**Background**

We supply floor-care appliances to a large household-goods manufacturer, which sells them under its own name and reopens the price with us every year. It wants a round, battery-powered robot vacuum cleaner that also wipes hard floors with a damp cloth in the same pass. Its customers live in flats with hard floors, rugs and pets. This is a low-priced product, so cost counts in every piece.

**Goals**

- Clean with 3,000 Pa of suction, and draw in dirt that lies along skirting boards.
- Carry 250 ml of water and at least 200 ml of dry dirt.
- Run for 2.1 hours on one charge. The rating plate reads 14.4 V, 25 W.
- Travel at 0.25 m/s or more, and cross door sills 14 mm high.
- Notice walls and furniture on contact, and stay off stairs.
- Let the user empty, fill and clean it without tools.

**Constraints**

- Volume: 60,000 a year.
- Size: pass under furniture that stands 85 mm above the floor, and fit within a circle of 350 mm. Soft parts that bend aside don't count.
- Mass: 2.4 kg at most without water.
- Environment: indoors, with hair, grit and splashed water.
- It must charge on the customer's existing dock. This touches two contacts 15 mm square, 64 mm apart between centres, 37 mm behind the body's front edge and 11 mm above the floor, at 19 V. The same supply must also plug in directly, with a 5.5 x 2.1 mm barrel plug.
- The maker has a toolroom, plastics and rubber moulding, presses, machining and assembly lines. Its regular suppliers cover castings, sheet metal, turned parts, springs, textiles, foam, electronics, motors and batteries.

# The design

**What the weight and the sills ask**

At 2.15 kg dry and 0.25 kg of water, the robot weighs 23.5 N. Two driven wheels and a front caster carry it. The hard cases are a wheel on the edge of a 14 mm sill, a full tank behind the axle, and a wall hit at full speed.

**Stacking the front half**

A 14.4 V supply means four lithium-ion cells in series. A flat row of 18650 cells is about 74 mm wide and 69 mm long. Between the caster's well and the suction mouth there are only 56 mm, so the row doesn't fit either way round. Two by two, the pack measures 69 x 37 x 37 mm and fits. It reaches from 14.5 to 51.5 mm above the floor. The main board lies over it at 57 mm, then come the shell's deck at 68.5 mm and the top plate at 75.6 mm. This stack sets the height of 76 mm.

**Air without a roller**

A driven roller would lift more from carpet, but it needs another motor, gears and bearings, and it winds up hair. The blower already takes 18 of the 25 W. I choose a plain mouth, fed by two side brushes whose bristles reach 79 mm from their axes, which is past the body's side.

The throat narrows to about 79 x 7.4 mm, or 590 mm². At 5 l/s the air moves at 8.5 m/s. The channel behind is 86 mm wide and 8 mm high at first, then 48 mm wide and 13 mm high, so it keeps about 620 to 710 mm² and grit has little chance to settle. A bought blower with a 50 mm impeller at 25,000 rpm has a tip speed of 65 m/s and is rated at 3,000 Pa.

**Wheels that follow the floor**

A 64 mm wheel at 85 rpm gives 0.28 m/s. A motor in line with the axle loses: 39 mm lie between the wheel and the blower's plenum, and the motor with its encoder takes 36 mm, which leaves 3 mm for a reducer. So the motor sits on the pivot of a swinging arm, 60 mm ahead of the axle. Four spur stages of 13 to 37 teeth fill the arm and give 65.6 to 1.

The motor's 2.5 mN m becomes 0.11 N m at 66 % efficiency, or 3.4 N of thrust a wheel. The current limit allows about 0.35 N m. With a full tank a wheel carries about 11 N. On a 14 mm edge this acts at 26.5 mm and needs 0.29 N m, so the motor can just do it. Grip is less sure: the contact slopes at 56 degrees, which asks for a friction coefficient of 1.5, more than TPE gives, so the tyre's 1.5 mm lugs must hook the edge. If they slip, they have to be deeper.

At peak torque the last mesh carries 0.35 / 0.0111 = 32 N on 4.5 mm of face. With a form factor of 0.3 that is 39 MPa in the acetal teeth, and 12 MPa at rated torque.

The arm drops by 25 degrees, or 25 mm, when the body grounds. Its spring is specified at 8.1 N and pulls at 31 mm, which presses the wheel down with 4.2 N. The robot's weight outdoes that and holds the arm on its upper stop in normal running.

**Keeping the nose down**

Water sits about 90 mm behind the axle. Full, it takes 2.45 x 90 / 115 = 1.9 N off the caster. The pack therefore goes in front, and the axle 10 mm behind the centre. I estimate 3.9 N on the caster dry, which leaves 2.0 N with a full tank and no mop. This is still to be weighed.

**One drawer for dirt and water**

Tank and dust box could stand side by side. Each would then be 96 mm wide, but the inlet and outlet ports with the web between them span 103 mm. Stacked, both use the full 192 mm. The container slides out at the rear, where a finger presses a sprung catch and pulls on the lip under it. A soft gasket seals both ports as the drawer goes home.

The filter's paper is 56 panels of 16 x 18 mm, or 0.016 m². At 5 l/s the air crosses it at 0.3 m/s, which is fast for such paper, so the real flow may be lower. The paper's pressure loss is still to be worked out.

**Wetting the cloth evenly**

Gravity feed through a wick is cheaper, but goes on dripping when the robot stands. A peristaltic pump blocks the line at rest. It gives 5 ml/min, so a full tank lasts 50 minutes, or a whole run at a duty of 40 %. A gutter that forks twice leads the water to four holes over a cloth about 260 mm wide.

**Feeling walls and edges**

The front half of the skin is a bumper with 3.5 mm of stroke. Two sprung levers push it out, each with 1.4 x 14 / 19 = 1.0 N at rest and about 1.5 N at full stroke, well below the drive's thrust. Their flags clear light barriers after 1.2 mm. At full speed the robot carries about 0.1 J, far more than these springs take up, so four ribs land on the shell's deck at full stroke. Slots that widen to the front let the bumper rock and float when it is hit off centre.

Three sensor stations look out through dark polycarbonate that passes infrared, each with a cliff sensor at its foot. The front one sits 34 mm ahead of the caster's roller, which gives 0.12 s at full speed. Drop switches on the wheel hoods report a lifted robot.

**Moulded, with few exceptions**

At 60,000 a year moulds pay for nearly every shape. Structure and skin are ABS; walls are mostly 1.6 to 2.2 mm with 0.6 degrees of draft, and edges where the mould's halves shut on each other lean by 3 degrees. Gears, levers and caster holder are acetal, because they slide. The tyre is TPE moulded over its ABS wheel. Foam seals are die-cut. The robot's contacts for the dock are stamped brass, nickel plated, with legs bent over inside the chassis. Motors, blower, pump, pack, bearings and switches are bought.

**Leads, assembly and service**

Most leads run above the water path, and in use only those to the wheel motors flex. The main board's plugs for the pack, the power switch with the charging socket, and the dock's contacts have 5, 7 and 3 ways, which no other socket on the board has. The power switch cuts every drive.

The chassis takes caster, mouth, brush drives and finished wheel modules first, then duct cover, blower, exhaust duct and pump. Levers, sensors and main board follow, then bumper and container. The shell closes it with six screws from below. Pack, side brushes and mop come last.

The user can pull off the mop, brushes and caster by hand, and wash the filter's mesh and foam. The pack lies behind a door with two screws.

**Against the brief**

- Circle of 350 mm: met. It is 314 mm long, from rub strip to mop grip.
- Height of 85 mm: met, at 76 mm, or at 82 mm with the larger pack that the running time may ask for.
- Mass of 2.4 kg: not shown yet. The budget is 2.15 kg, or 2.25 kg with that pack, which leaves only 0.15 kg; to be weighed.
- Speed of 0.25 m/s: met, at 0.28 m/s.
- Suction of 3,000 Pa: the blower's rating; to be tested at the mouth with filter and seals.
- Water: 250 ml isn't certain. The sum gives about 254 ml, but the pick-up hood and the air under it take 1 ml, and 0.3 mm less height in the moulding 4 ml. To be measured; if it falls short, the roof must rise. The tank holds about 276 ml to its rim, but filling stops at the underside of the filling recess, 1.6 mm lower, and air stays caught under the lid. Over about 136 cm² this costs 22 ml. A roof 2 mm lower would cost another 27 ml and leave 227 ml, so the tank reaches up into the free room under the deck.
- Dirt: met, at about 250 ml against 200 ml: 146 cm² x 21 mm, less 57 ml for the filter's pocket and the finger scoops.
- Rating of 25 W: to be tested. Blower, brushes, pump and electronics take up to 23 W, which leaves little for the wheels. At rated torque these need 2 x 0.11 x 8.9 / 0.66 = 3 W before motor losses, so the control must then slow the blower.
- Running time: missed at full power. 14.4 V x 2.6 Ah = 37 Wh lasts 1.5 hours at 25 W. 2.1 hours need an average below 18 W, so the blower must run slower for most of the time. Will the buyer accept less than 3,000 Pa then? Holding it for the whole run takes 25 x 2.1 / 14.4 = 3.65 Ah, more than common 18650 cells hold, and so a larger, dearer pack of 21700 cells. Two by two it is about 43 mm high instead of 37 and 0.1 kg heavier, and lifts all that lies above it by 6 mm; its room between caster and mouth is still to be checked. The model that follows has the smaller pack. The larger one holds up its release, unless the buyer accepts the lower suction.
- Sills of 14 mm: the skirt's ramp reaches 16 mm, but the wheels' grip is to be tested, and so are the brushes' stiff sleeves, which hang to 6 mm above the floor. Missed with the mop on, as its plate has a blunt front edge 3 mm above the floor. The holder needs a ramp there, up to the chassis' floor, which may cost some depth of cloth. Crossing with it is to be tested, as the sill then carries the body and only the springs press the wheels down. How far the cloth's hem, the front tapes and the gutter must move back for the ramp has to be worked out. The model doesn't have it yet, which holds up its release too.
- Skirting boards: the bristles reach 16 mm past the body's side; pick-up to be tested.
- Contact: sensed over the front half only. The buyer has to be asked whether the way of backing below is enough for the rear, or the shell needs a switch there.
- Stairs: to be tested forwards. There is no cliff sensor at the rear, so the control backs only along the track that the wheels' encoders have just counted forwards, which keeps the rear off furniture too.
- Without tools: met for emptying, filling, and cleaning the container, filter, mop, brushes and caster. The suction mouth is screwed on and has to be cleaned in place.
- Dock and barrel plug: the plug is met, by the 5.5 x 2.1 mm socket in the right rear wall. The pads lie 64 mm apart, 11.1 mm up and 37 mm behind the bumper's wall, but 39 mm behind its rub strip; to be tried on the dock, and moved 2 mm forwards if the strip counts as the front edge. Each pad spans 15 mm both ways, of which 15 x 13 mm is flat, so it has to grow by 2 mm.
- Hair, grit and splashed water: to be tested. The wheel's dish overhangs its bearing and keeps hair off, but the circuit boards have no seal. The main board stays live from the pack, so it needs a protective lacquer, which isn't specified yet and must leave its sockets and light barriers free.
- Cost: not costed. Leaving out the roller saves a drive, and costs pick-up on carpet.

design.py (build123d, millimetres) builds the pieces and their assembly, and ends with product, the parts list, where each made piece names the folder of its shop programs. Its other words: bodies: what moves as one, the first standing still; joins: how the copies of a body hold; joints: a tree, each at 0 in the pose drawn; after: joints that move first; stops: copies that meet at the end of a range; couples: gears, screws, belts and cables; followers: pushed along until they touch; rolls: how it runs on the floor; springs: their two ends; cables: drawn only; order: each copy with the way it comes from, and how far; show: about six seconds of the product at work; along: threaded on before the wire is fixed; yearly: how many are made in a year; spec: the ratings, loads, sizes and flows of such a product; turn: leaves its place by turning; drives: what moves each axis; tools: tool points with their payload. Part 1 of 4:

FILE: design.py
"""Round robot vacuum and mop. +X is its left, -Y is forward, the origin lies on the floor under the rear shell's centre."""

import functools
import math

from build123d import *


# Moulding
DRAFT = 0.6  # on walls, ribs and bosses
WALL = 2.2
THIN = 1.6  # ribs and small housings
EAR = 2  # thickness of screw ears
CORNER = 1  # radius of the inside corners between walls
SHUT_OFF = 3  # lean of the edges where the mould's halves close on each other

# Screws: ISO 7049 tapping screws in moulded bosses
SCREW, SCREW_L, SCREW_PILOT, SCREW_CLEAR, BOSS = 2.9, 9.5, 2.3, 3.3, 6
LONG_L = 13  # for the wheel modules, the exhaust duct and the levers
SMALL, SMALL_L, SMALL_PILOT, SMALL_CLEAR, SMALL_BOSS = 2.2, 6.5, 1.75, 2.5, 4.6

# Skin
BODY_R, SKIRT_Z, LEAN = 151.5, 18, 3  # the wall's foot, and how far it leans in
SHOULDER_Z = 64
CREST = [(146.6, 74.9), (143.6, 75.3)]  # ends of the arc that tops the rim
GROOVE = (140.2, 71)  # foot of the rim's inner slope
CREST_HOLLOW = [(146.5, 68), (145.3, 72.6), (144.4, 72.6)]
SHELL_FOOT_Z = 20.3
DECK_Z, DECK_TOP, SHELL_PARTING = 68.5, GROOVE[1], 69
DECK_NOSE = 1.9  # the deck reaches so far ahead of the top plate; at the sides it is flush, and leaves the bumper room to float
PLATE_R, PLATE_TOP, PLATE_T = 138.3, 75.6, 3
PLATE_Z = PLATE_TOP - PLATE_T
PLATE_SCREWS = [(s * x, y) for x, y in ((60, -112), (95, 5), (58, 105)) for s in (1, -1)]
PLATE_RINGS = (35, 60, 128)  # ribs under the plate
DECK_RIBS = (-58, -32, -14, 48)
CUP_Z = 66  # underside of the deck's screw cups
BUMPER_Y, BUMPER_STROKE, SEAM, SEAM_Y = -3.5, 3.5, 3.9, 2.7
BUMPER_END = SEAM_Y - SEAM - BUMPER_Y  # from the centre of its own arc
LIP_R, LIP_Z = 141.3, 69.5
FLOAT, BUMPER_ROCK, ROCK_AT = 3, 0.9, 1.25  # the bumper's room to each side; it rocks by BUMPER_ROCK degrees each way when its middle is ROCK_AT in
TONGUE_Z, TONGUE_T = 22.5, 1.3
STOP_ANGLES, STOP_T = (14, -14, 45, -45), 1.5  # ribs that land on the deck's edge at full stroke
WINDOW_L, WINDOW_H, WINDOW_Z, WINDOW_ANGLES = 78, 18, 49, (0, 67, -67)
WINDOW_T, WINDOW_LAP, WINDOW_TAPER = 1.2, 2.2, 25  # the ends slant, so that the side slides draw along X
STRIP_Z, STRIP_H, STRIP_T, STRIP_ANGLE = 23.5, 6.5, 2, 82
GRILLE_ANGLE, GRILLE_Z, GRILLE_PITCH, GRILLE_ROWS, GRILLE_SLOT = 110, 38.5, 5, 5, 3
GRILLE_COLUMNS = [(-22, -7.5), (-4, 23)]  # along the wall, front to rear
GRILLE_OPEN, GRILLE_DEPTH = (1, 2), 0.6  # rows of the right grille that go through; depth of the others
SWITCH_ANGLE, SWITCH_Z, SWITCH_SEAT = -124, 52, 148.9
SWITCH_L, SWITCH_W, SWITCH_CUT = 21, 9.5, (19.2, 6.8)
JACK_ANGLE, JACK_Z, JACK_SEAT, JACK_PAD = -131, 29.5, 150.2, 147.7
SHELL_TURN = SWITCH_ANGLE + 90  # the shell's own -X is the way that the switch faces
SLIDES = {1: SHELL_TURN + 180, -1: SWITCH_ANGLE}  # the ways that its left and right openings are drawn

# Buttons
BUTTON_Y, BUTTON_L, BUTTON_W, BEZEL = -96.5, 55, 17, 2.2
KEY_Y, KEY_H, KEY_TRAVEL, ROCK = 18, 4.3, 0.7, 2.05  # the cap rocks by ROCK degrees each way
PCB = 1.6
BUTTON_BOARD_TOP, BUTTON_BOARD = 67.5, (-17, 17, -31, 30)
BUTTON_SCREWS = [(12.8, 12), (-12.8, -12)]
FULCRUM, CAP_FOOT_Z = 2, PLATE_Z - 2.2

# Chassis
UNDER_Z, FLOOR_Z, FLAT_R, SKIRT_SLOPE = 11.5, 14.5, 131, 17.5
RIM_R, RIM_Z = BODY_R - WALL - FLOAT, 19.5
TOWERS, TOWER_Z, TOWER_D = [(30, -133), (-30, -133), (133, 18), (-133, 18), (108, 71), (-107, 54)], 56, 10.4  # the last leaves room for the power switch's plugs
POST_D, BOARD_POST_D, POST_CORE = 8, 7.2, 4.6  # posts that are cored from below; the board's are slimmer, and leave room for steel beside the battery's well
PROP_D, PROP_GAP = 5.6, 0.2  # studs of the deck that stand over screw heads, and carry a foot on the lid

# Battery: four 18650 cells, two by two
PACK_L, PACK_W, PACK_Y = 69, 37, -72.2
WELL_L, WELL_W, WELL_Z = 72.4, 40.4, 53  # takes a pack that is 1 over its size; foam pads take up the rest
DOOR_T, DOOR_SCREWS, DOOR_EAR, DOOR_ROOT = 2.4, [(43.5, -77), (-43.5, -77)], 11, 28  # the ears widen to DOOR_ROOT
DOOR_RIB_X = 31  # the pack rests on ribs beside the screws
HEAD_D, HEAD_H = 6.2, 2.4  # pockets that sink the screw heads of door and mouth
DOOR_SEAT = UNDER_Z + HEAD_H
NICHE_AT, NICHE_W, NICHE_END, NICHE_Z = (18, -47.1), 20, -43.4, 34  # the pack's plug lies here, under the door
PACK_SOCKET, PACK_PLUG_END = (12.9, 5.3), 15.9  # Micro-Fit 3.0, three ways
PACK_LEAD_X, PACK_LEAD_Y, PACK_LEAD_Z = -30, -57, 14.8  # the pack's lead leaves it here and lies over the door, along the pack's rounded edge
PAD, PAD_T, PAD_LEG, PAD_AT = 15, 0.4, 4, [(32, -118), (-32, -118)]  # charging pads
PAD_LEG_H, PAD_RELIEF, PAD_KNEE, PAD_SET = 8, 0.2, 3.3, 60  # above the knee the legs are bent over inside the chassis

# Wheel modules. In an arm's own frame x runs from the pivot to the axle and z outward from the motor's face.
WHEEL_D, WHEEL_W, RIM_D, TREAD, LUGS = 64, 16, 56, 1.5, 20
AXLE_Z, ARM_X, DROP = WHEEL_D / 2, 83.3, 25
MODULE, PINION_TEETH, GEAR_TEETH, SHIFT, BACKLASH = 0.6, 13, 37, 0.3, 0.05
CENTRES = MODULE * (PINION_TEETH + GEAR_TEETH) / 2
STAGE = GEAR_TEETH / PINION_TEETH
ARM_L = 4 * CENTRES
PIVOT_Y = -50
AXLE_Y = PIVOT_Y + ARM_L  # behind the centre, so that the caster stays loaded with a full tank
GEAR_Z, GEAR_W, GEAR_L, GEAR_STEP, PIN_D, PIN_L, END_PLAY = 2.6, 3.5, 8.5, 4.5, 2, 16, 0.12
WEB_Z = 1.7  # the compound gears are cored so deep
PIN_Z = (0.9, 3.4, 5.7)  # the gears' pins are shut in between blind holes
OUTPUT_Z = GEAR_Z + 2 * GEAR_STEP + GEAR_W + 0.5
CASE_R, CASE_T, CASE_DEPTH, COLLAR_L = 14.2, 2, 20.7, 6
LID_Z = CASE_DEPTH + CASE_T
CASE_SCREWS = [(x, s * 15.3) for x in (8, ARM_L - 6) for s in (1, -1)]
TRUNNION_D, JOURNAL_D, BEARING_D, BEARING_W, STUB_D, HEX_AF = 8, 8, 16, 5, 4, 6.5
BUSH_D, BUSH_L, BUSH_Z = 8, 4, 7
WHEEL_Z = LID_Z + 1
HUB_Z, AXLE_END = LID_Z + BEARING_W, 35.2
MOTOR_D, MOTOR_L, MOTOR_SCREW_PITCH = 24.4, 30.8, 17  # size 370 motor, two M3 holes
SHAFT_L, SHAFT_FLAT = 7, 0.5
HORN_T, EYE_H, EYE_D = 2.4, 31, 1.6
HORN_FRONT = PIVOT_Y - 5.5  # front edge of the horn's window in the hood
BAY_IN, BAY_TRUNNION, BAY_WHEEL, BAY_OUT = 82.9, 108.5, 105.6, 124.2
BAY_FRONT, BAY_STEP, BAY_REAR, BAY_CASE = PIVOT_Y - 15, AXLE_Y - 39.5, AXLE_Y + 34, AXLE_Y + 16
WHEEL_BAY = [(BAY_IN, BAY_FRONT), (BAY_TRUNNION, BAY_FRONT), (BAY_TRUNNION, BAY_STEP), (BAY_OUT, BAY_STEP), (BAY_OUT, BAY_REAR), (BAY_WHEEL, BAY_REAR), (BAY_WHEEL, BAY_CASE), (BAY_IN, BAY_CASE)]
HOOD_T, HOOD_Z = 2, 52
MODULE_SCREWS, HOOD_SCREWS = [(76.5, -26), (76.5, 2), (130.5, 2)], [(114.5, BAY_STEP - 6.5), (98, BAY_CASE + 6)]
SPRING_X, SPRING_Z = ARM_X + CASE_T / 2, AXLE_Z + EYE_H
WHEEL_SPRING_D, WHEEL_SPRING_WIRE, WHEEL_SPRING_L = 6, 0.7, 60  # its length is taken inside the hooks
WHEEL_SPRING_Y = (PIVOT_Y + EYE_D / 2, PIVOT_Y + EYE_D / 2 + WHEEL_SPRING_L)
SPRING_POST, HOOK_NOSE, HOOK_NOSE_Z = 3.1, 2.5, SPRING_Z - 5  # the hood's post at its foot, and its nose, which the spring's hook drops behind
MICRO_AT, MICRO_T, MICRO_PITCH, MICRO_HINGE = (95.5, -30.4), 5.8, 6.5, (-5.4, 5.3)  # wheel-drop switch
MICRO_LIFT, MICRO_CURL_AT, MICRO_CURL = 22, 10.3, 1.45  # it trips 7.3 to 9.7 from its holes, and the horn pushes it to 7

# Caster
CASTER_Y, CASTER_R, CASTER_TOP, CASTER_WELL_Z, SOCKET_TOP = -114, 18, 26, 29, 49
ROLLER_D, ROLLER_W, TRAIL, STEM_D, ARCH_Z = 18, 11, 9, 5, 19.2
CASTER_CONE = [(7, 4), (CASTER_R - 0.2, 13.5)]  # the holder's foot is a ramp for sills
STEM_COLLAR, STEM_Z, STEM_GROOVE = 8, (ARCH_Z + 2.3, SOCKET_TOP + 3.2), (SOCKET_TOP + 0.2, SOCKET_TOP + 1.8)  # the ring stays clear of the socket while the caster swivels
SOCKET_D = 5.45  # on its way through, the O-ring is squeezed by 27 % and fills 68 % of its groove
RING_BORE, RING_CORD, AXLE_L, TIGHT_BORE = 4, 1, 18, 1.98  # TIGHT_BORE: 1 % tight on a 2 mm shaft, which a knurl or a flat holds

# Side brushes
BRUSH_AT, BRUSH_REACH, SLEEVE_R, SLEEVE_Z = (89, -84), 79, 23, 7.9
SLEEVE_SLOPE, SLEEVE_W, SLEEVE_H = 16, 6, 4.2
HUB_D, HUB_BOTTOM, HUB_TOP, SQUARE = 18, 9.3, 18, 5
CLICK_Z, CLICK, FINGER = 16.9, 0.4, (2.6, 1.45)  # two fingers of the hub click into a groove of the shaft
TUFT_W, TUFT_H, TUFT_ROOT, TUFT_FAN, STRANDS = 3.8, 2.2, 13, 4.2, 5
BRUSH_WELL_R, BRUSH_WELL_Z, BRUSH_DRIVE_Z, BRUSH_MOTOR_X = 11, 19.5, 24, -23
BRUSH_EARS = [(13, 10.5), (13, -10.5), (-39.5, 0)]

# Bumper guides and levers
TAB_AT, TAB_Z, TAB_W, TAB_T = (76, -115), 22, 14, 2.3
SLOT_FLARE = 25  # the tabs' slots widen to the front: the bumper floats when it is pushed in, and centres itself when it comes out
SHOE_AT, SHOE_W, SHOE_Z = (48, -131), 10, RIM_Z + 0.2  # shoes that slide on the chassis' rim
SLEEVE_D, SLEEVE_L, SLEEVE_FLANGE = 6, 2.5, 1.2
LEVER_AT, LEVER_Z, FLAG_L, FLAG_LAP = (46, -121), 40, 19, 1.2  # the flag leaves the beam after FLAG_LAP of stroke
NOSE = (19, -12)  # where a rib of the bumper meets the lever, from its pivot
LEVER_SPRING_X, LEVER_SEAT = 14, -2  # from the lever's pivot
LUG_X, LUG_Y = 8.7, (12, 15)  # a lug on the flag's arm meets the spring's seat, and holds the lever while the bumper is off
SPRING_D, SPRING_WIRE, SPRING_L = 5, 0.4, 16.5  # return spring of the levers and of the catch

# Sensor stations behind the windows, and the loudspeaker
STATION_R, CLIFF, CLIFF_Z, SENSOR_BOARD = 139.5, (16, 7, 11), 18, (24, 31)
SENSOR_Z = CLIFF_Z + CLIFF[2]
EYE_X, EYE_Y, TUNNEL_D, SHROUD_H = 6.5, WINDOW_Z - SENSOR_Z - 1, 4.4, 6.5  # on the board: the 3 mm emitter and detector, each in its tunnel
RECEIVER, RECEIVER_SLIT = (5.9, 8.6, 5.4), 2.4  # the dock receiver's room between them
SHROUD_PEGS, PEG_HOLE = [(s * EYE_X, EYE_Y - 5.2) for s in (1, -1)], 2
PEG_D, PEG_TAIL, PEG_HEAD = 1.8, 2.8, 3.2  # the tails are heat-staked behind the board
SPEAKER_ANGLE, SPEAKER_R, SPEAKER_Z, SPEAKER_D, SPEAKER_RIM = -113, 144, 46, 20, 2.2

# Air path
MOUTH_W, MOUTH_Y, MOUTH_SCREWS, LIP_Y = 80, (-27, -19), [(51, -26), (-51, -26)], -15
MOUTH_Z, MOUTH_RAMP, BELL = 7.5, (-38, -7), 2.5
CHEEK_X, CHEEK_Y, CHEEK_Z = 43.6, -30, 2.5  # the lip's cheeks shut the mouth's ends, and let the bristles pass under
BULKHEAD_Y, DUCT_TOP, COVER_Z, COVER_T = (53.9, 56.1), 33, 34, 2
COVER_TOP = COVER_Z + COVER_T
DUCT_X, DUCT_FRONT, PORT_WALL = (-46, 68), MOUTH_Y[0] - 3.5, (52.8, 55)
DUCT_BOX = [(DUCT_X[0], DUCT_FRONT), (44, DUCT_FRONT), (44, -20), (DUCT_X[1], -20), (DUCT_X[1], PORT_WALL[1]), (DUCT_X[0], PORT_WALL[1])]
SUCTION = [(-44, DUCT_FRONT + 2), (42, DUCT_FRONT + 2), (42, -18), (4, 4), (4, PORT_WALL[0]), (-44, PORT_WALL[0])]
ROOF = [(-18, 22.5), (4, 27.5), (50, 33.5)]  # (y, z): the channel's roof keeps its section at the throat's, so that grit doesn't settle
PLENUM = [(45.5, -17.7), (66, -17.7), (66, PORT_WALL[0]), (6, PORT_WALL[0]), (6, 5.2)]
PORTS, PORT_Z = [(-41, 1), (14, 62)], (21, COVER_Z)  # dirty air in, clean air out
COVER_SCREWS, EXHAUST_SCREWS = [(-50.5, -12), (-50.5, 42), (0, DUCT_FRONT - 4.5)], [(84, 32.5), (118, 75)]
BLOWER_AT, BLOWER_Z, BLOWER_H, BLOWER_INLET = (40, 16), 37.35, 20.7, 26
BLOWER_EARS, BLOWER_EAR_Z = [(-38, 12), (-20, -32), (23, -28)], 45
EXHAUST_X, EXHAUST_Y, EXHAUST_Z, EXHAUST_MOUTH, EXHAUST_R = 70, (38.5, 52.1), 58.3, 28, (138, 143.5)
EXHAUST_ANGLE = GRILLE_ANGLE + 4
EXHAUST_BENDS = [(93.5, EXHAUST_Y[0]), (102.9, 47.9), (127, 47.9)], [(112, 62.3), (100, 62.3), (89.8, EXHAUST_Y[1])]  # its front and rear wall step round the wheel

# Container
BOX_HALF, BOX_Y, BOX_Z, SPLIT_Z, BOX_TOP = 96, 58, 15.8, 39.5, 63
BOX_PLAY, BOX_RIM, BOX_CORNER, BAY_CHAMFER = 0.5, SPLIT_Z - 1, 12, 8.4
PORT_SEAL = 5
TANK_TOP = BOX_TOP - THIN
BAY_EDGE_R, BAY_BEND, RAIL_X = 139, 3, (30, 80)
CLASP_Y, CLASP_X, CLASP_Z = (86, 102), 93.9, 25
SCOOP_X, SCOOP_Y = 84, (84, 104)  # room for a fingertip behind each clasp's end
FILTER_X, FILTER_Y, FILTER_SEAL, FILTER_FLANGE = (4, 80.6), (66, 92), 1.8, (2.4, 2)  # the flange's overhang and thickness
FLAP_LAP, FLAP_GUIDE_LAP = 1.5, 0.6  # the inlet flap overlaps its port, by less beside the filter's guide
GRID_T, FOAM_T, MESH_T, MESH_FRAME_T, FOLDS = 1.2, 3, 0.3, 2.5, 28
CATCH_HALF, CATCH_Y, CATCH_NOTCH_Z, CATCH_STROKE = 26, 133.5, 50, 3.5
FINGER_HALF, CATCH_PLAY = 17.2, 0.2  # the finger recess between the catch's two turrets
HOOK_X, HOOK_HALF, HOOK_Y, HOOK_Z, HOOK_PLAY = 21.6, 3.2, 139.5, 66.4, 0.3
CATCH_SPRINGS = [(HOOK_X, 138.5), (-HOOK_X, 138.5)]
CATCH_SEAT = SPLIT_Z + THIN + 2  # the springs stand on raised seats
GATE_GROOVE = (4, 0.7)  # width and depth of the way that the stub of the catch's gate has in the tank
DIRECTOR = (0.6, 0.3)  # width and height of the ridge that melts when the tank's lid is welded
LID_SEAT = TANK_TOP + DIRECTOR[1]  # the lid is drawn on its ridge; the weld sinks it, and the catch's upper stop, to the tank's rim
REED_X, REED_Z, REED = -80, 22.5, (4, 4, 16)  # reed switch on the bulkhead, facing a magnet in the dust box
MAGNET_AT, MAGNET_Z = (REED_X, BOX_Y + 5.5), 19
FILL_AT, FILL_D = (55, 95), 14

# Water path
VALVE_X, VALVE_Z, VALVE_D = -58, 45.5, 7
PUMP_AT, PUMP_Z, PUMP_EARS, PUMP_BARB_X = (-63, 14), 39, [(0, -17.5), (-12.5, 14)], 5
NOZZLE_AT, SPIGOT_D, BARB_D, BORE, TUBE_D, TUBE_BORE = (-68, 44), 3.3, 3.7, 1.2, 5, 3
COUPLING, COUPLING_Y, NOSE_L = 12, BULKHEAD_Y[0] - 2.1, 14
PICKUP, PICKUP_T, PICKUP_GAP = 12, 1.2, 0.8  # hood over the valve, open only at the tank's floor

# Mop
MOP_Y, MOP_R, MOP_Z, MOP_T, MOP_RIM_Z = 78, 152, 3, 1.8, UNDER_Z - 0.1
CLOTH_T, HEM_D = 3.5, 4.4  # the holder's whole plate presses the cloth down to MOP_Z
CLIP_AT, CLIP_W, CLIP_T, CLIP_Z = (106, 87), 10, 1.5, 18
GUTTER_Y, DRIP_X, GUTTER_W, MOP_GATE = (85, 89.6, 94.2), (30, 90), 3, (0, 112)
TAPE, HOOK_T, LOOP_T = (76, 12), 1, 1.4  # thickness when mated
TAPE_AT = [(k * (TAPE[0] + 2), MOP_Y + THIN + 0.3 + TAPE[1] / 2) for k in (-1, 0, 1)] + [(0, 136)]  # three along the cloth's leading edge
TAPE_Z = MOP_Z + HOOK_T + LOOP_T  # roof of the tapes' pockets, and underside of the gutter's arm

# Main board and its JST PH sockets: name, ways, place on the edge, the way that the mouth faces.
# No plug that carries the pack or 19 V fits a socket of another kind, and the buttons' lead is JST ZE, so that it can't change places with the sensors' beside it
BOARD, BOARD_Z = (-70, 70, -109, -44), 57
BOARD_TOP = BOARD_Z + PCB
BOARD_SCREWS = [(s * x, y) for x, y in ((35, -100.5), (52, -67.8)) for s in (1, -1)]
PH_PITCH, PH_END, PH_DEEP, PH_TALL, PH_H, PLUG_OUT = 2, 1.95, 7.6, 6, 4.8, 2  # PH_END: from the last pin to the header's end
ZE_PITCH, ZE_END, ZE_DEEP, ZE_H, ZE_HEADERS = 1.5, 2.25, 7.8, 5.8, ("buttons", "button board")  # JST ZE, 1.5 mm pitch
SOCKETS = {
    "left wheel": (8, 52, BOARD[3], 180), "blower": (4, 34, BOARD[3], 180), "battery": (5, NICHE_AT[0], BOARD[3], 180), "pump": (2, 6, BOARD[3], 180),
    "reed and speaker": (6, -11, BOARD[3], 180), "power": (7, -30, BOARD[3], 180), "right wheel": (8, -52, BOARD[3], 180),
    "left sensors": (6, BOARD[1], -80, 90), "left brush": (2, BOARD[1], -94, 90), "right sensors": (6, BOARD[0], -80, -90), "right brush": (2, BOARD[0], -94, -90),
    "pads": (3, 59, BOARD[2], 0), "buttons": (6, 22, BOARD[2], 0), "front sensors": (6, -22, BOARD[2], 0)}
BUTTON_SOCKET_AT, SENSOR_SOCKET_H = (-3, -23.5), 26

SIDES = (1, -1)  # left, right
ON_FLOOR = (Align.CENTER, Align.CENTER, Align.MIN)
CUT = Mode.SUBTRACT


def wall_r(z):
    """Outside radius of the leaning wall at height z."""
    return BODY_R - (z - SKIRT_Z) * math.tan(math.radians(LEAN))


def both(*points):
    """The points on the left, and their mirror images."""
    return [(s * x, y) for x, y in points for s in SIDES]


def shifted(points, by, side=1):
    return [(side * (by[0] + x), by[1] + y) for x, y in points]


def facing(angle):
    """Turns what lies straight ahead to that angle; positive is to the left."""
    return Rot(0, 0, angle)


def outward(angle, r, z):
    """The plane that faces out of the wall at that angle; its y points up."""
    return Plane(facing(angle) * Pos(0, -r, z) * Rot(90, 0, 0))


def round_the_wall(angle, r, along=0):
    place = (facing(angle) * Pos(along, -r)).position
    return place.X, place.Y


def polygon(points, radius=0, grow=0):
    """A sketch through the points; a third number rounds that corner."""
    with BuildSketch() as shape:
        Polygon(*[p[:2] for p in points], align=None)
        if grow:
            offset(amount=grow, kind=Kind.INTERSECTION)
        for p in points:
            if len(p) > 2:
                fillet(shape.vertices().sort_by_distance((p[0], p[1], 0))[0], p[2])
        if radius:
            fillet(shape.vertices(), radius)
    return shape.sketch


def rectangle(x0, x1, y0, y1, radius=0):
    return polygon([(x0, y0), (x1, y0), (x1, y1), (x0, y1)], radius)


def oblong(length, width, turn=0):
    with BuildSketch() as shape:
        SlotOverall(length, width, rotation=turn)
    return shape.sketch


def links(width, *pairs):
    """Round-ended bars, each between two points."""
    with BuildSketch() as shape:
        for a, b in pairs:
            with Locations(((a[0] + b[0]) / 2, (a[1] + b[1]) / 2)):
                SlotCenterToCenter(math.dist(a, b), width, rotation=math.degrees(math.atan2(b[1] - a[1], b[0] - a[0])))
    return shape.sketch


def drafted(sketch, z0, z1, angle=DRAFT):
    """The sketch at z0, drawn up or down to z1; it narrows on the way by the draft angle."""
    solids = []
    for face in sketch.faces():
        solid = Solid.extrude(Pos(0, 0, z0) * face, (0, 0, z1 - z0))
        if angle:
            sides = [f for f in solid.faces() if abs(f.normal_at().Z) < 0.5]
            solid = solid.draft(sides, Plane((0, 0, z0), z_dir=(0, 0, z1 - z0)), angle)
        solids.append(solid)
    return solids


def draw(sketch, z0, z1, mode=Mode.ADD, angle=DRAFT):
    """Feature: a drafted wall, rib or pocket."""
    add(drafted(sketch, z0, z1, angle), mode=mode)


def slab(sketch, z0, z1, mode=Mode.ADD):
    """Feature: a straight extrusion."""
    draw(sketch, z0, z1, mode, 0)


def cones(d, z0, z1, places=((0, 0),), angle=DRAFT):
    """Round solids, d across at z0, that narrow toward z1."""
    h, planes = abs(z1 - z0), [Plane((x, y, z0), z_dir=(0, 0, z1 - z0)) for x, y in places]
    return [Solid.make_cone(d / 2, d / 2 - h * math.tan(math.radians(angle)), h, p) if angle else Solid.make_cylinder(d / 2, h, p) for p in planes]


def rounded(solids, z, radius=CORNER):
    """The solids, with their edges at height z rounded."""
    return [s.fillet(radius, [e for e in s.edges() if abs((e @ 0).Z - z) + abs((e @ 0.5).Z - z) < 0.01]) for s in solids]


def coved(solids, z):
    """A wall or boss that stands on a floor at height z, with a fillet round its foot."""
    with BuildPart() as wall:
        slab(rectangle(-BODY_R, BODY_R, -BODY_R, BODY_R), z - 2, z)
        add(solids)
        fillet(wall.edges(Select.NEW).group_by(Axis.Z)[-1], CORNER)
        split(bisect_by=Plane.XY.offset(z))
    return wall.part


def basin(sketch, z0, z1, radius=CORNER):
    """Feature: a drafted pocket, with a fillet round its floor at z1."""
    add(rounded(drafted(sketch, z0, z1), z1, radius), mode=CUT)


def boss(d, z0, z1, places=((0, 0),), angle=DRAFT):
    """Feature: drafted round bosses."""
    add(cones(d, z0, z1, places, angle))


def core(d, z0, z1, places=((0, 0),)):
    """Feature: cored holes, d across at the mouth z0."""
    add(cones(d, z0, z1, places), mode=CUT)


def rod(d, z0, z1, places=((0, 0),)):
    add(cones(d, z0, z1, places, 0))


def hole(d, z0, z1, places=((0, 0),)):
    add(cones(d, z0, z1, places, 0), mode=CUT)


def turned(points, start=0, arc=360):
    """A profile of (r, z) points revolved about Z; start is counted from straight ahead."""
    return Solid.revolve((facing(start - 90) * (Plane.XZ * polygon(points))).faces()[0], arc, Axis.Z)


def skin(z0, z1, inset=0):
    """The solid cone inside the leaning wall."""
    return Solid.make_cone(wall_r(z0) - inset, wall_r(z1) - inset, z1 - z0, Plane((0, 0, z0), x_dir=(-1, 0, 0), z_dir=(0, 0, 1)))


def across(sketch, x0, x1):
    """A sketch in (y, z), extruded from x0 to x1."""
    return [Solid.extrude(Plane.YZ.offset(x0) * f, (x1 - x0, 0, 0)) for f in sketch.faces()]


def along(sketch, y0, y1):
    """A sketch in (x, z), extruded from y0 to y1."""
    return [Solid.extrude(Plane.XZ.offset(-y0) * f, (0, y1 - y0, 0)) for f in sketch.faces()]


def mirrored(part, about=Plane.YZ):
    with BuildPart() as other:
        add(part.mirror(about))
    return other.part


# ---------------------------------------------------------------- shell, bumper, top plate and buttons

def rim_section(foot_z, inner_end):
    """Section of the wall with its rolled-over crest; inner_end: the points from the crest's inner slope round to its hollow."""
    with BuildSketch(Plane.XZ) as section:
        with BuildLine():
            wall = Line((wall_r(foot_z), foot_z), (wall_r(SHOULDER_Z), SHOULDER_Z))
            shoulder = TangentArc(wall @ 1, CREST[0], tangent=wall % 1)
            TangentArc(*CREST, tangent=shoulder % 1)
            Polyline(CREST[1], *inner_end, *CREST_HOLLOW[::-1], (wall_r(SHOULDER_Z) - WALL, SHOULDER_Z), (wall_r(foot_z) - WALL, foot_z), wall @ 0)
        make_face()
    return section.sketch


def grille_slots(side, rows, columns):
    """Slots of the left or right grille, as solids that pass through the wall along their slide."""
    slots = []
    for column in columns:
        for z in [GRILLE_Z + k * GRILLE_PITCH for k in rows]:
            ends = [math.radians(side * GRILLE_ANGLE - SLIDES[side]) + side * t / BODY_R for t in column]
            (a, b), (near, far) = [sorted(wall_r(z) * f(end) for end in ends) for f in (math.sin, math.cos)]
            slots.append(outward(SLIDES[side], far + 1, z) * drafted(rectangle(a, b, -GRILLE_SLOT / 2, GRILLE_SLOT / 2, 0.8), 0, near - far - 5.5)[0])
    return slots


def wall_openings():
    """What is cut into the shell's wall from outside, by side: the grilles, and on the right the seats of switch and socket."""
    rows = range(GRILLE_ROWS)
    blind = grille_slots(-1, rows, GRILLE_COLUMNS[:1]) + grille_slots(-1, set(rows) - set(GRILLE_OPEN), GRILLE_COLUMNS[1:])
    switch, jack = outward(SWITCH_ANGLE, SWITCH_SEAT, SWITCH_Z), outward(JACK_ANGLE, JACK_SEAT, JACK_Z)
    drawn = lambda d, z0, z1: Plane(jack.origin, x_dir=switch.x_dir, z_dir=switch.z_dir) * cones(d, z0, z1, angle=0)[0]
    seats = [switch * drafted(rectangle(-a / 2, a / 2, -b / 2, b / 2), 0, z, 0)[0] for a, b, z in ((SWITCH_L + 0.6, SWITCH_W + 0.6, 4), (*SWITCH_CUT, -4))]
    seats += [drawn(10.6, -1, 3) & jack * cones(20, 0, 5, angle=0)[0], drawn(8.7, 1, -4)]
    return {1: grille_slots(1, rows, GRILLE_COLUMNS), -1: grille_slots(-1, GRILLE_OPEN, GRILLE_COLUMNS[1:]) + [s - skin(SKIRT_Z, SHOULDER_Z, GRILLE_DEPTH) for s in blind] + seats}


def bay_mouth(reach=160):
    half = BOX_HALF + BOX_PLAY + 0.5
    return drafted(rectangle(-half, half, 100, reach), SHELL_FOOT_Z - 1, BOX_TOP + BOX_PLAY)[0]


def deck_props():
    """The screws that the deck's studs stand over: their places, by the height of their seats."""
    return {BOARD_TOP: BOARD_SCREWS, AXLE_Z + EAR: both(MODULE_SCREWS[0]), COVER_TOP: [COVER_SCREWS[0], COVER_SCREWS[2]], BLOWER_EAR_Z + EAR: shifted(BLOWER_EARS[:1], BLOWER_AT)}


def make_upper_shell():
    with BuildPart() as shell:
        revolve(rim_section(SHELL_FOOT_Z, [GROOVE, (PLATE_R - 1, DECK_TOP), (PLATE_R - 1, DECK_Z), (LIP_R, DECK_Z)]), Axis.Z, 180)
        fillet(shell.edges().sort_by_distance((0, *GROOVE))[0], 1.2)
        draw(rectangle(-160, 160, -10, SEAM_Y + 0.5), 80, SKIRT_Z, CUT)
        slab(links(2 * PLATE_R, ((0, 0), (0, -DECK_NOSE))), DECK_Z, DECK_TOP)
        add(bay_mouth(), mode=CUT)
        add(Pos(0, -DECK_NOSE) * turned([(PLATE_R - 4, DECK_Z), (PLATE_R - 4, DECK_Z + 1), (PLATE_R, DECK_Z + 1), (PLATE_R, DECK_Z), (PLATE_R - 0.15, DECK_Z - 6.5), (PLATE_R - 1.85, DECK_Z - 6.5), (PLATE_R - 2, DECK_Z, CORNER)], -90, 180))  # skirt behind the bumper
        for y in DECK_RIBS:
            slab(rectangle(4 - BAY_IN, BAY_IN - 4, y - 0.7, y + 0.7), DECK_Z - 3, DECK_Z)
        draw(rectangle(BAY_CHAMFER - BOX_HALF, BOX_HALF - BAY_CHAMFER, BULKHEAD_Y[0] - 0.3, BULKHEAD_Y[0] + 1.3), DECK_Z, BOX_TOP + PROP_GAP)  # rib that lands on the bulkhead
        for seat, places in deck_props().items():
            boss(PROP_D, DECK_Z, seat + HEAD_H + PROP_GAP, places)
            core(PROP_D - 2.4, DECK_TOP, seat + HEAD_H + 2, places)
        boss(BOSS + 0.3, DECK_Z, TOWER_Z, TOWERS)
        core(SCREW_PILOT, TOWER_Z, DECK_Z, TOWERS)
        boss(9.6, DECK_Z, CUP_Z, PLATE_SCREWS, 5)  # cups for the top plate's bosses
        core(6, DECK_TOP, CUP_Z + EAR, PLATE_SCREWS)
        hole(SMALL_CLEAR, CUP_Z, CUP_Z + EAR, PLATE_SCREWS)
        for x in RAIL_X:  # ribs that guide the container's top
            for side in SIDES:
                draw(rectangle(side * x - 0.7, side * x + 0.7, BOX_Y + 2, math.sqrt(136 ** 2 - x ** 2)), DECK_Z, BOX_TOP + BOX_PLAY)
        for x, y in both(MICRO_AT):  # ribs that hold down the drop switches, the sensor boards, the loudspeaker and the coupling
            draw(rectangle(x - 4, x + 4, y - 3.2, y - 1.6), DECK_Z, HOOD_Z + MICRO_T + 0.1)
        for angle in WINDOW_ANGLES:
            with Locations(facing(angle)):
                draw(rectangle(-0.8, 0.8, -STATION_R - 0.5, -STATION_R + 6.3), SHELL_PARTING, SENSOR_Z + SENSOR_BOARD[1] + 0.05)
        with Locations(facing(SPEAKER_ANGLE)):
            draw(rectangle(-0.8, 0.8, -SPEAKER_R + 1, -SPEAKER_R + 8), DECK_TOP - 0.1, SPEAKER_Z + SPEAKER_D / 2 + 0.05)
        draw(rectangle(VALVE_X - 0.8, VALVE_X + 0.8, COUPLING_Y - 6, BULKHEAD_Y[0] + 0.3), DECK_Z, VALVE_Z + COUPLING / 2 + 0.05)
        with Locations((0, BUTTON_Y)):
            slab(rectangle(*[v + math.copysign(1, v) for v in BUTTON_BOARD], 2), DECK_Z, DECK_TOP, CUT)
        add(facing(JACK_ANGLE) * drafted(rectangle(-7, 7, -BODY_R, -JACK_PAD + 0.25), SWITCH_Z + 4, JACK_Z - 6.7)[0] & skin(SKIRT_Z, SHOULDER_Z, 1))  # flat for the socket's nut
        add([cutter for cutters in wall_openings().values() for cutter in cutters], mode=CUT)
    with BuildPart() as in_mould:
        add(facing(-SHELL_TURN) * shell.part)
    return in_mould.part


def make_top_plate():
    with BuildPart() as plate:
        with BuildSketch(Plane.XZ):
            with BuildLine():
                top = Line((0, PLATE_TOP), (PLATE_R - 12, PLATE_TOP))
                crown = TangentArc(top @ 1, (PLATE_R - 1.6, PLATE_TOP - 0.9), tangent=(1, 0))
                TangentArc(crown @ 1, (PLATE_R - 0.1, PLATE_TOP - 2.4), tangent=crown % 1)
                Polyline((PLATE_R - 0.1, PLATE_TOP - 2.4), (PLATE_R, DECK_TOP), (PLATE_R - 1.9, DECK_TOP), (PLATE_R - 2.2, PLATE_Z - 0.8), (PLATE_R - 9, PLATE_Z), (0, PLATE_Z), top @ 0)
            make_face()
        revolve(axis=Axis.Z)
        with BuildSketch(mode=Mode.PRIVATE) as ribs:
            for r in PLATE_RINGS[::-1]:
                Circle(r + 0.6)
                Circle(r - 0.6, mode=CUT)
            with PolarLocations((PLATE_RINGS[1] + PLATE_RINGS[2]) / 2, 8, 22.5):
                Rectangle(PLATE_RINGS[2] - PLATE_RINGS[1], 1.2)
            with Locations((0, BUTTON_Y)):
                Rectangle(2 * BUTTON_BOARD[1] + 4, 2 * BUTTON_BOARD[3] + 10, mode=CUT)
            with Locations(*PLATE_SCREWS):
                Circle(5, mode=CUT)
        slab(ribs.sketch, DECK_TOP, PLATE_Z)
        buttons = shifted(BUTTON_SCREWS, (0, BUTTON_Y))
        boss(SMALL_BOSS, PLATE_Z, CUP_Z + EAR, PLATE_SCREWS)
        core(SMALL_PILOT, CUP_Z + EAR, PLATE_Z + 0.8, PLATE_SCREWS)
        boss(SMALL_BOSS, PLATE_Z, BUTTON_BOARD_TOP, buttons)
        core(SMALL_PILOT, BUTTON_BOARD_TOP, PLATE_Z + 0.8, buttons)
        with Locations((0, BUTTON_Y)):
            slab(oblong(BUTTON_L + 0.2, BUTTON_W + 0.2, 90), PLATE_Z, PLATE_TOP, CUT)
    return plate.part


def window_plug(grow=0):
    """The outline of the front window, drawn through the wall; it narrows inward."""
    ends_y, slant = -math.sqrt(wall_r(WINDOW_Z) ** 2 - WINDOW_L ** 2 / 4), math.tan(math.radians(WINDOW_TAPER))
    outline = lambda depth: Plane.XZ.offset(-ends_y - depth) * (Pos(0, WINDOW_Z) * oblong(WINDOW_L + 2 * grow - 2 * depth * slant, WINDOW_H + 2 * grow - depth / 40))
    return Solid.make_loft([outline(depth).wire() for depth in (-8, 5)], ruled=True)


def window_seat():
    """A rebate for the window, and the opening behind it."""
    return (window_plug(0.1) - skin(SKIRT_Z, SHOULDER_Z, WINDOW_T)) + window_plug(-WINDOW_LAP)


def crest_filling(start, arc):
    """Fills the hollow under the bumper's crest."""
    return turned([(LIP_R + 1, LIP_Z), (CREST_HOLLOW[0][0] + 0.5, LIP_Z), (CREST_HOLLOW[1][0] + 0.5, 73), (LIP_R + 2.2, 73)], start, arc)


def lifter_columns(top):
    """The room above each of the bumper's two tabs and two shoes."""
    places = ((TAB_AT[0], TAB_W, TAB_Z), (SHOE_AT[0], SHOE_W, SHOE_Z))
    return [drafted(rectangle(side * x - w / 2, side * x + w / 2, -150, -100), z + TAB_T, top, 0)[0] for x, w, z in places for side in SIDES]


def tab_slot(x, y):
    """The way of a sleeve in its tab, from its place of rest at x, y."""
    run = BUMPER_STROKE - 0.4
    aside = run * math.tan(math.radians(SLOT_FLARE))
    with BuildSketch() as slot:
        add(polygon([(x, y - 0.2), (x - aside, y - 0.2 - run), (x + aside, y - 0.2 - run)]))
        offset(amount=SLEEVE_D / 2 + 0.2)
    return slot.sketch


def make_bumper():
    """Built about the centre of its own arc. A hit from the side rocks it about the far sleeve, so only the near lever trips."""
    end_y, slot_y = BUMPER_END, TAB_AT[1] - BUMPER_Y
    ahead = lambda y: drafted(rectangle(-160, 160, -160, y + 0.3), SKIRT_Z - 1, 80)[0]
    behind = lambda y: drafted(rectangle(-160, 160, y, 20), 80, SKIRT_Z)[0]
    lining = lambda inset, top: [(wall_r(z) - WALL - d, z) for z, d in ((TONGUE_Z, inset), (TONGUE_Z, FLOAT + TONGUE_T), (top, FLOAT + TONGUE_T), (top, inset))]
    with BuildPart() as bumper:
        revolve(Rot(0, 0, 178) * rim_section(SKIRT_Z, [(LIP_R + 0.2, 72.5), (LIP_R, LIP_Z), (LIP_R + 2, LIP_Z)]), Axis.Z, 184)
        for side in SIDES:
            add([solid & behind(end_y - 2.4) for solid in (turned(lining(-0.5, LIP_Z + 0.5), side * 90 - 2, 4), crest_filling(side * 90 - 2, 4))])
        add(ahead(end_y), mode=Mode.INTERSECT)
        for side in SIDES:
            add(turned(lining(FLOAT, SHOULDER_Z), side * 92 - 3, 6) & behind(end_y - 1.5) & ahead(end_y + 8))  # tongue that closes the seam from behind
            x = side * TAB_AT[0]
            add(drafted(links(TAB_W, ((x, slot_y), (x, -140))), TAB_Z, TAB_Z + TAB_T, 0)[0] & skin(SKIRT_Z, SHOULDER_Z, 1))  # slotted tab
            slab(tab_slot(x, slot_y), TAB_Z, TAB_Z + TAB_T, CUT)
            x = side * SHOE_AT[0]
            add(drafted(rectangle(x - SHOE_W / 2, x + SHOE_W / 2, -150, SHOE_AT[1] - BUMPER_Y), SHOE_Z, SHOE_Z + TAB_T, 0)[0] & skin(SKIRT_Z, SHOULDER_Z, 1))  # shoe
            x, y = side * (LEVER_AT[0] + NOSE[0]), LEVER_AT[1] + NOSE[1] - BUMPER_Y + 0.3
            add(drafted(rectangle(x - 0.9, x + 0.9, y - 6, y), 73, LEVER_Z - 3)[0] & skin(SKIRT_Z, 73, 2))  # rib that works the lever
        add([crest_filling(-45, 90) & column for column in lifter_columns(80)])  # flat roofs for the lifters
        for angle in STOP_ANGLES:
            r = PLATE_R + DECK_NOSE * math.cos(math.radians(angle)) + 0.05
            rib = [(r, LIP_Z), (r, DECK_Z - 4), (wall_r(SHOULDER_Z) - 1.5, SHOULDER_Z - 4), (CREST_HOLLOW[1][0] + 0.7, 72.9), (LIP_R + 2.2, 72.9), (LIP_R + 1, LIP_Z)]
            add(turned(rib, angle - 1, 2) & facing(angle) * drafted(rectangle(-STOP_T / 2, STOP_T / 2, -160, -130), 73, SHOULDER_Z - 5)[0])
        add([facing(angle) * window_seat() for angle in WINDOW_ANGLES], mode=CUT)
    return bumper.part


def make_window():
    with BuildPart() as window:
        add((window_plug() & skin(SKIRT_Z, SHOULDER_Z)) - skin(SKIRT_Z, SHOULDER_Z, WINDOW_T))
    return window.part


def make_rub_strip():
    z0, z1, mid = STRIP_Z, STRIP_Z + STRIP_H, STRIP_Z + STRIP_H / 2
    with BuildPart() as strip:
        add(turned([(wall_r(z0), z0), (wall_r(z0) + STRIP_T, z0, 0.9), (wall_r(z1) + STRIP_T, z1, 0.9), (wall_r(z1), z1)], -STRIP_ANGLE, 2 * STRIP_ANGLE))
        for side in SIDES:  # the ends run out into the wall
            ramp = [round_the_wall(side * (STRIP_ANGLE + 0.1), wall_r(mid) + 0.9), round_the_wall(side * (STRIP_ANGLE - 3), wall_r(mid) + STRIP_T + 0.3), round_the_wall(side * (STRIP_ANGLE + 0.1), BODY_R + 5)]
            slab(polygon(ramp), z0 - 1, z1 + 1, CUT)
    return strip.part


def make_button_rim():
    inner = (BUTTON_L - 2 * BEZEL, BUTTON_W - 2 * BEZEL, 90)
    with BuildPart() as rim:
        draw(oblong(BUTTON_L + 2.4, BUTTON_W + 2.4, 90), PLATE_Z, BUTTON_BOARD_TOP)
        slab(oblong(BUTTON_L, BUTTON_W, 90), PLATE_Z, PLATE_TOP)
        slab(oblong(*inner), BUTTON_BOARD_TOP, PLATE_TOP, CUT)
        chamfer(rim.faces().sort_by(Axis.Z)[-1].inner_wires()[0].edges(), 1.5)
        draw(oblong(BUTTON_L - 1.2, BUTTON_W - 1.2, 90), BUTTON_BOARD_TOP, PLATE_Z - 1, CUT)
    with BuildPart() as bezel:
        add(rim.part)
        for side in SIDES:  # cheeks that keep the cap's fulcrum in its place
            draw(rectangle(side * (BUTTON_W / 2 - 2), side * BUTTON_W / 2, -3, 3), PLATE_Z - 1, BUTTON_BOARD_TOP)
            draw(rectangle(side * (BUTTON_W / 2 - 3), side * (BUTTON_W / 2 - 0.6), -FULCRUM / 2 - 0.25, FULCRUM / 2 + 0.25), BUTTON_BOARD_TOP, PLATE_Z - 1, CUT)
    return bezel.part

def make_button_cap():
    size, top, foot = (BUTTON_L - 2 * BEZEL - 0.7, BUTTON_W - 2 * BEZEL - 0.5), PLATE_TOP + 0.3, CAP_FOOT_Z
    with BuildPart() as cap:
        draw(oblong(*size, 90), foot, top)
        fillet(cap.faces().sort_by(Axis.Z)[-1].edges(), 1)
        basin(oblong(size[0] - 2.8, size[1] - 2.8, 90), foot, top - 1.5, 0.75)
        boss(2.4, top - 1.5, BUTTON_BOARD_TOP + KEY_H, [(0, KEY_Y), (0, -KEY_Y)])  # studs over the two keys
        for side in SIDES:  # it rocks on two legs that stand on the board
            leg = [(-FULCRUM / 2, PLATE_Z - 1.4), (-FULCRUM / 2 + 0.05, BUTTON_BOARD_TOP, 0.85), (FULCRUM / 2 - 0.05, BUTTON_BOARD_TOP, 0.85), (FULCRUM / 2, PLATE_Z - 1.4)]
            add(across(polygon(leg), side * (size[1] / 2 - 1.2), side * (BUTTON_W / 2 - 0.9)))
    return cap.part


# ---------------------------------------------------------------- chassis and what lies in its floor

def underside():
    """All that lies under the chassis: a flat floor, and a skirt that rides up thresholds."""
    slope = math.tan(math.radians(SKIRT_SLOPE))
    return turned([(0, 0), (160, 0), (160, UNDER_Z + (160 - FLAT_R) * slope), (FLAT_R, UNDER_Z), (0, UNDER_Z)], 180)


def bay_notch(z0):
    """Where the skirt is cut back for the container."""
    x, y = BOX_HALF + BOX_PLAY + 0.6, BULKHEAD_Y[1]
    left = [(x - BAY_CHAMFER - 0.3, y, BAY_BEND), (x, y + BAY_CHAMFER + 0.3, BAY_BEND), (x, 170)]
    return drafted(polygon(left + [(-p[0], *p[1:]) for p in left[::-1]]), 70, z0)[0]


def niche(grow=0, radius=1):
    return rectangle(NICHE_AT[0] - NICHE_W / 2 - grow, NICHE_AT[0] + NICHE_W / 2 + grow, PACK_Y + 10, NICHE_END + grow, radius + grow)


def door_outline(grow=0):
    with BuildSketch() as door:
        with Locations((0, PACK_Y)):
            RectangleRounded(WELL_L + 3 + 2 * grow, WELL_W + 3 + 2 * grow, 3 + grow)
        add(links(DOOR_EAR + 2 * grow, DOOR_SCREWS))
        x, y = DOOR_SCREWS[0]
        left = [(WELL_L / 2, y - DOOR_ROOT / 2), (x + 1, y - DOOR_EAR / 2 + 0.5), (x + 1, y + DOOR_EAR / 2 - 0.5), (WELL_L / 2, y + DOOR_ROOT / 2)]
        add(polygon(left + shifted(left, (0, 0), -1)[::-1], grow=grow))
        add(niche(1.5 + grow))
    return door.sketch


def posts():
    """Tall screw posts of the chassis: their places, by the height of their tops."""
    return {BOARD_Z: BOARD_SCREWS, LEVER_Z: both(LEVER_AT), PUMP_Z: shifted(PUMP_EARS, PUMP_AT)}


def ramp(lift):
    """The floor of the suction channel rises to the container's inlet."""
    return polygon([(MOUTH_Y[1] + 24, FLOOR_Z + lift), (PORT_WALL[0] + 0.5 + lift, PORT_Z[0] + lift), (PORT_WALL[0] + 0.7 + lift, FLOOR_Z + lift)])


def brush_well(grow):
    """The dish that a brush hub and its sloping sleeves turn in."""
    r, top = BRUSH_WELL_R + grow, BRUSH_WELL_Z + grow
    return turned([(0, UNDER_Z - 1 + grow), (BRUSH_WELL_R + 7.5, UNDER_Z - 1 + grow), (BRUSH_WELL_R + 7.5, UNDER_Z + grow), (r, UNDER_Z + 3 + 0.8 * grow, CORNER), (r - 0.3, top, CORNER + grow), (0, top)])


def chassis_wells():
    """The hollows that open downward and also have a hole at the top."""
    return [*rounded(drafted(rectangle(-WELL_L / 2, WELL_L / 2, PACK_Y - WELL_W / 2, PACK_Y + WELL_W / 2, 2), UNDER_Z - 1, WELL_Z), WELL_Z),
            *drafted(niche(), UNDER_Z - 1, NICHE_Z),
            *rounded(cones(2 * CASTER_R + 3, UNDER_Z - 1, CASTER_WELL_Z, [(0, CASTER_Y)]), CASTER_WELL_Z),
            *cones(STEM_D + 1.2, CASTER_WELL_Z, CASTER_WELL_Z + 1, [(0, CASTER_Y)], 30),
            *cones(SOCKET_D, CASTER_WELL_Z, SOCKET_TOP - 0.3, [(0, CASTER_Y)], 0),
            *[Pos(x, y) * brush_well(0) for x, y in both(BRUSH_AT)],
            *cones(TOWER_D - 3.2, UNDER_Z - 1, TOWER_Z - EAR, TOWERS)]


def card_guides(r, half, thick, top):
    """Two slotted posts for a board or rim that stands at radius r, straight ahead."""
    for side in SIDES:
        draw(rectangle(side * (half - 1.7), side * (half + 2), -r - thick / 2 - 1.9, -r + thick / 2 + 1.9), UNDER_Z + 1, top)
        draw(rectangle(side * (half - 4), side * (half + 0.3), -r - thick / 2 - 0.35, -r + thick / 2 + 0.35), top, SENSOR_Z, CUT)
